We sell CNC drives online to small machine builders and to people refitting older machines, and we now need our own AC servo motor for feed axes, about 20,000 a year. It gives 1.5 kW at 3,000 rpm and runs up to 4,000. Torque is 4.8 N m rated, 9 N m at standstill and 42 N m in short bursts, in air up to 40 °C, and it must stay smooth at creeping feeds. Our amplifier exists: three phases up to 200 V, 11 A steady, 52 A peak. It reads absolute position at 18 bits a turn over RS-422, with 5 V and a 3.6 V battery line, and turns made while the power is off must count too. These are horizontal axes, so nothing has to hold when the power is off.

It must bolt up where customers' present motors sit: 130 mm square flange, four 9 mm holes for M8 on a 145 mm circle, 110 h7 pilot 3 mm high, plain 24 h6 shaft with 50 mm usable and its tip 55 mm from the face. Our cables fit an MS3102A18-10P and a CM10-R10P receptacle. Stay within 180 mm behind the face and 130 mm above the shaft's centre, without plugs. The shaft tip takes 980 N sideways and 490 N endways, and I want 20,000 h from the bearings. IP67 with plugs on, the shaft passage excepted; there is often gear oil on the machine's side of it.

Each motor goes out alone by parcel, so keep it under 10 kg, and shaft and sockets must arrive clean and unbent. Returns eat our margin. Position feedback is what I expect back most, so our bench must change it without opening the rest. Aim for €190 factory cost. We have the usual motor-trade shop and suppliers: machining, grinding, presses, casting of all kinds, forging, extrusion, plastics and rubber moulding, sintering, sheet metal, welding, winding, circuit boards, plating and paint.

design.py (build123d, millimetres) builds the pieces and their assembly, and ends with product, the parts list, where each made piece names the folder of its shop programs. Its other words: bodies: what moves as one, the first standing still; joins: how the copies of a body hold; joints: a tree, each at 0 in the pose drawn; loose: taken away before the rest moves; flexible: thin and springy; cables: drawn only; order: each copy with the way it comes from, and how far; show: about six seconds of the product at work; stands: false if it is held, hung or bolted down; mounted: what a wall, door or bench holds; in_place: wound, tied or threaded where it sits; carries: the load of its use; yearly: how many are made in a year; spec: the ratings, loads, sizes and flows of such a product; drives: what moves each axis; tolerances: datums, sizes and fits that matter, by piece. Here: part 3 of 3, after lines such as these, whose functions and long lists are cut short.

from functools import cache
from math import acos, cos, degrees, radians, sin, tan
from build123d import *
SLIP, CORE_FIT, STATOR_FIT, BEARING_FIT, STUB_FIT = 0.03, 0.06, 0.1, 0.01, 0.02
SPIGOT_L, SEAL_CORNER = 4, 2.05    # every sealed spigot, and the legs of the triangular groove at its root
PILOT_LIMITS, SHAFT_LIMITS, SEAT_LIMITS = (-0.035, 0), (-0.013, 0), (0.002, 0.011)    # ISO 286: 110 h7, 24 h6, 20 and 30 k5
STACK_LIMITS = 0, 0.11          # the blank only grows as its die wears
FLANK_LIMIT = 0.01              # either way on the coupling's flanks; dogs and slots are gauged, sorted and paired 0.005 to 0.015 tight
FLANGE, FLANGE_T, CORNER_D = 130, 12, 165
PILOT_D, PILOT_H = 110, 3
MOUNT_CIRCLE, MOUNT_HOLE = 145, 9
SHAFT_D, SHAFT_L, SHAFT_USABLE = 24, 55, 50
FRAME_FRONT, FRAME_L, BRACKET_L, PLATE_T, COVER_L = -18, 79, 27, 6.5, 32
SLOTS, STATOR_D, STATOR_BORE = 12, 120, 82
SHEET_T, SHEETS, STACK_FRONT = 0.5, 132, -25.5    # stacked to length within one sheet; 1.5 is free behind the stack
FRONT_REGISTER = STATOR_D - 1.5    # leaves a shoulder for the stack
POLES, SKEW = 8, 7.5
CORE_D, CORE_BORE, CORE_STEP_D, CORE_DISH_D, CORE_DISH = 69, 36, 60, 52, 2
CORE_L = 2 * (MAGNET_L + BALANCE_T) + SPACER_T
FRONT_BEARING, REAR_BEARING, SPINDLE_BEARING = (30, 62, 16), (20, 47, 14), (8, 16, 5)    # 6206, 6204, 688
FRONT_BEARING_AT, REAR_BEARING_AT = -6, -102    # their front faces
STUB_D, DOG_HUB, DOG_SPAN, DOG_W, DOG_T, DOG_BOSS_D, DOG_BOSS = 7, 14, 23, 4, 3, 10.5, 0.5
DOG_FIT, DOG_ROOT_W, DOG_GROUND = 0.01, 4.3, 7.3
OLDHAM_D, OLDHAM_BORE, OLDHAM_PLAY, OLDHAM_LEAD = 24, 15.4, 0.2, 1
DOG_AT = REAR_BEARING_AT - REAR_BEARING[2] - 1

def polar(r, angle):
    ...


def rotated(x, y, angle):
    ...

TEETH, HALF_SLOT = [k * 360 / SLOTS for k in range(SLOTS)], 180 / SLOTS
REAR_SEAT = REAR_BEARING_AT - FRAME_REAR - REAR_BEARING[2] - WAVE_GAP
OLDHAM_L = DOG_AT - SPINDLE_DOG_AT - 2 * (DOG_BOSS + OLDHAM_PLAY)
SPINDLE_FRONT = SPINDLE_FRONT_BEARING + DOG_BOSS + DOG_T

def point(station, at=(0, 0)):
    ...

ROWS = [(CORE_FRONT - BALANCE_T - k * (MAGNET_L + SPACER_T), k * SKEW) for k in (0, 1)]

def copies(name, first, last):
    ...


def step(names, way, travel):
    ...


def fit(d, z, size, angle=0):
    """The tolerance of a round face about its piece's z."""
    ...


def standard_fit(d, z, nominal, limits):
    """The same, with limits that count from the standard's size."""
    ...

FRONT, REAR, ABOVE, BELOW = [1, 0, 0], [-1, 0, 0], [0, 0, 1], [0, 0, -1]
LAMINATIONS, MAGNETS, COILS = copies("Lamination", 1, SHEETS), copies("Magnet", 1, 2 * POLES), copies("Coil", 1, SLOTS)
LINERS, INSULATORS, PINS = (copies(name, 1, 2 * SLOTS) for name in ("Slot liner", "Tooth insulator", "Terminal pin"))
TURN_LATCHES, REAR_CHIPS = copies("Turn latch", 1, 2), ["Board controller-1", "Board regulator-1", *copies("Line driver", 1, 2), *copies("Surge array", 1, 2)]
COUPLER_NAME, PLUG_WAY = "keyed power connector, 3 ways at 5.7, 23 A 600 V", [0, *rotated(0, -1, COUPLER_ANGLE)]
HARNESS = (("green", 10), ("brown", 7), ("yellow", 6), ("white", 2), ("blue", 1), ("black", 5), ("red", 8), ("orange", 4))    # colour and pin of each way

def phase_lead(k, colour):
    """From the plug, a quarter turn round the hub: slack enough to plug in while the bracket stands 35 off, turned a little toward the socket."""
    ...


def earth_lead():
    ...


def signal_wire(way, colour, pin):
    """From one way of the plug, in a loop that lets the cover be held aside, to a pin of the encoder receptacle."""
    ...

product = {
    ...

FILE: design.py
    # Motor rail: three phases of up to 200 V from the amplifier in the cabinet, 11 A at stall, 52 A peak. Pins A, B and C of the power receptacle feed
    #   U, V and W of the connection ring through 1.5 mm2 leads and the lead plug; four coils a phase in parallel, in star. Pin D goes to the earth screw.
    # Encoder rail: 5 V, 0.15 A from the amplifier, through the encoder receptacle and the harness to the board, which feeds the read head at 3.3 V and answers on two RS-422 pairs,
    #   each with a TVS array at the header.
    # Battery rail: 3.6 V, 10 uA by the same harness, for the sleeping controller and the two latches that count the turn magnet's turns.
    # There is no brake or fan; fuses, overload trip and stop circuit are the amplifier's.
    "cables": [
        *[phase_lead(k, colour) for k, colour in enumerate(("red", "white", "black"))],
        earth_lead(),
        *[signal_wire(way, colour, pin) for way, (colour, pin) in enumerate(HARNESS)],
    ],
    "order": [
        {"group": "stator", "steps": [
            {"put": LAMINATIONS[:1]},
            *[step(a, REAR, 5) for a in LAMINATIONS[1:]],
            step(LINERS, REAR, 80),
            step(INSULATORS[:SLOTS], FRONT, 10),
            step(INSULATORS[SLOTS:], REAR, 10),
            step(PINS, REAR, 10),
            {"put": COILS, "in_place": "wound"},    # in layers, while the chain of teeth is bent open; the liners' flaps are folded in before it is closed
            {"group": "ring", "steps": [{"put": ["Connection ring-1"]}, step("Lead socket-1", REAR, 10)]},
            step("@ring", REAR, 10)]},
        {"put": ["Frame-1"]},
        step("@stator", REAR, 90),    # into the hot frame, clocked by two setting pins in the key pins' holes
        step(copies("Key pin", 1, 2), BELOW, 10),
        step("Frame dowel-1", FRONT, 15),
        step("Frame dowel-2", REAR, 15),
        {"group": "rotor and flange", "steps": [
            {"put": ["Shaft-1"]},
            step("Rotor core-1", REAR, 100),
            step("Balance plate-1", FRONT, 90),
            step("Magnet spacer-1", REAR, 75),
            *[step(a, [0, *polar(1, ROWS[k // POLES][1] + k * 360 / POLES)], 15) for k, a in enumerate(MAGNETS)],
            step("Balance plate-2", REAR, 35),
            *[{"put": [a], "in_place": "wound"} for a in copies("Magnet band", 1, 2)],
            step(["Rear bearing inner-1", "Rear bearing outer-1"], REAR, 25),
            step("Coupling dog-1", REAR, 10),
            {"group": "flange", "steps": [
                {"put": ["Front flange-1"]},
                step(["Front bearing inner-1", "Front bearing outer-1"], REAR, 25),
                step("Bearing retainer-1", REAR, 10),
                step(copies("Retainer screw", 1, 4), REAR, 15),
                step("Flange O-ring-1", REAR, 10)]},
            step("@flange", FRONT, 85),    # pressed by the inner ring, with a sleeve through the seal's bore
            step("Shaft circlip-1", FRONT, 70),
            step("Oil seal-1", FRONT, 65)]},
        step("@rotor and flange", FRONT, 115),
        step(copies("Flange screw", 1, 4), FRONT, 30),
        # The bracket is wired on the bench: the receptacle comes with its leads soldered on, and their crimped ends go through box and grommet to lug and plug
        {"group": "bracket", "steps": [
            {"put": ["Rear bracket-1"]},
            step("Lead grommet-1", ABOVE, 15),
            step("Box O-ring-1", ABOVE, 10),
            step("Connector box-1", ABOVE, 15),
            step(copies("Box screw", 1, 4), ABOVE, 30),
            step("Power gasket-1", ABOVE, 10),
            step(["Power receptacle-1", "Power insert-1", *copies("Power pin", 1, 4)], ABOVE, 20),
            step(copies("Box screw", 5, 8), ABOVE, 30),
            step("Earth lug-1", FRONT, 30),
            step("Earth screw-1", FRONT, 30),
            step("Wave washer-1", FRONT, 30),
            step("Bracket O-ring-1", FRONT, 10)]},
        step("Lead plug-1", PLUG_WAY, 10),
        step("@bracket", REAR, 35),
        step(copies("Bracket screw", 1, 4), REAR, 45),
        step("Coupling ring-1", REAR, 15),
        {"group": "encoder", "steps": [
            {"put": ["Encoder plate-1"]},
            step("Plate dowel-1", FRONT, 10),
            step(copies("Board dowel", 1, 2), REAR, 10),
            step(["Spindle bearing inner-2", "Spindle bearing outer-2"], FRONT, 20),
            step("Encoder spindle-1", REAR, 25),
            step("Spindle spacer-1", FRONT, 15),
            step("Spindle spring-1", FRONT, 15),
            step(["Spindle bearing inner-1", "Spindle bearing outer-1"], FRONT, 15),
            step("Coupling dog-2", FRONT, 10),    # with the spindle's rear end on the anvil
            step("Code disc-1", REAR, 10),
            step("Turn magnet-1", REAR, 10),
            {"group": "board", "steps": [{"put": ["Encoder board-1"]}, step("Read head-1", FRONT, 10), step(TURN_LATCHES, FRONT, 10), step(REAR_CHIPS, REAR, 10), step("Board header-1", REAR, 10)]},
            step("@board", REAR, 10),
            step(copies("Small screw", 5, 7), REAR, 15),
            step("Plate O-ring-1", FRONT, 10),
            step("Cover O-ring-1", REAR, 25)]},
        step("@encoder", REAR, 15),
        step(copies("Plate screw", 1, 4), REAR, 30),
        {"group": "cover", "steps": [
            {"put": ["Encoder cover-1"]},
            step("Encoder gasket-1", ABOVE, 10),
            step(["Encoder receptacle-1", "Encoder insert-1", *copies("Encoder pin", 1, 10)], ABOVE, 15),
            step(copies("Small screw", 1, 4), ABOVE, 20)]},
        step("Harness plug-1", BELOW, 8),
        step("@cover", REAR, 30),
        step(copies("Cover screw", 1, 4), REAR, 40),
        step("Label-1", [0, -1, 0], 10),
        step("Label-2", [0, 1, 0], 10),
        step("Dust cap-1", ABOVE, 20),
        step("Encoder cap-1", ABOVE, 15),
        step("Shaft sleeve-1", FRONT, 55),
        {"put": ["Rubber band-1"], "in_place": "wound"},    # stretched over the sleeve
    ],
    "show": [
        {"move": {"cap": 40, "signal_cap": 40, "sleeve": 70}, "seconds": 1},
        {"move": {"shaft": 1080}, "seconds": 2, "steady": True},
        {"move": {"shaft": 360}, "seconds": 1.4},
        {"move": {"shaft": 450}, "seconds": 0.5},
        {"move": {"shaft": 540}, "seconds": 0.5},
        {"move": {"shaft": 720}, "seconds": 0.6},
    ],

    "tolerances": {
        "Lamination": {"features": [fit(STATOR_D + STATOR_FIT, SHEET_T / 2, list(STACK_LIMITS), HALF_SLOT / 2)]},
        "Frame": {"features": [fit(STATOR_D, -FRAME_L / 2, "JS7"), fit(FRONT_REGISTER, -SPIGOT_L, "JS7")]},
        "Front flange": {"features": [standard_fit(PILOT_D - SLIP, PILOT_H / 2, PILOT_D, PILOT_LIMITS), fit(FRONT_REGISTER - SLIP, FRAME_FRONT - SPIGOT_L / 2, "h7"),
                                      fit(FRONT_BEARING[1], FRONT_BEARING_AT - FRONT_BEARING[2] / 2, "H6")]},
        "Rear bracket": {"features": [fit(STATOR_D - SLIP, SPIGOT_L / 2, "h7"), fit(REAR_BEARING[1], REAR_SEAT + REAR_BEARING[2] / 2, "H6")]},
        "Shaft": {"features": [standard_fit(SHAFT_D - BEARING_FIT, SHAFT_L / 2, SHAFT_D, SHAFT_LIMITS), fit(STUB_D + STUB_FIT, DOG_AT - DOG_T / 2, "js5"),
                               *[standard_fit(bore + BEARING_FIT, z - width / 2, bore, SEAT_LIMITS) for (bore, _, width), z in ((FRONT_BEARING, FRONT_BEARING_AT), (REAR_BEARING, REAR_BEARING_AT))]]},
        "Rotor core": {"features": [fit(CORE_BORE, -CORE_L / 2, "H7")]},
        "Encoder spindle": {"features": [fit(STUB_D + STUB_FIT, SPINDLE_FRONT - DOG_T / 2, "js5")]},
        "Coupling dog": {"features": [fit(STUB_D, DOG_T / 2, "H6"),
                                      *[{"at": [DOG_SPAN / 2 - 2, side * (DOG_W + DOG_FIT) / 2, DOG_T / 2], "place": FLANK_LIMIT} for side in (1, -1)]]},
        "Coupling ring": {"features": [{"at": [*rotated(OLDHAM_D / 2 - 2, side * DOG_W / 2, angle), z], "place": FLANK_LIMIT}
                                       for angle, z in ((90, DOG_T - 1), (0, OLDHAM_L - DOG_T + 1)) for side in (1, -1)]},
    },
    "stands": False,
    "mounted": ["Front flange-1"],
    "carries": [{"on": ["Shaft-1"], "newtons": 980}],
    "spec": {
        # IP67 holds with both plugs on and leaves out the shaft's passage
        "size": [None, FLANGE, None], "grams": 8300, "volts": 200, "watts": 1500, "ip": 67,
        "mates": [["Front flange-1", f"PCD {MOUNT_CIRCLE}"]],
        "loads": [{"on": "Shaft-1", "newtons": 980, "way": [0, 0, -1], "at": point(SHAFT_L)}, {"on": "Shaft-1", "newtons": 490, "way": REAR, "at": point(SHAFT_L)}, {"joint": "shaft", "newton_metres": 42}],
    },
}
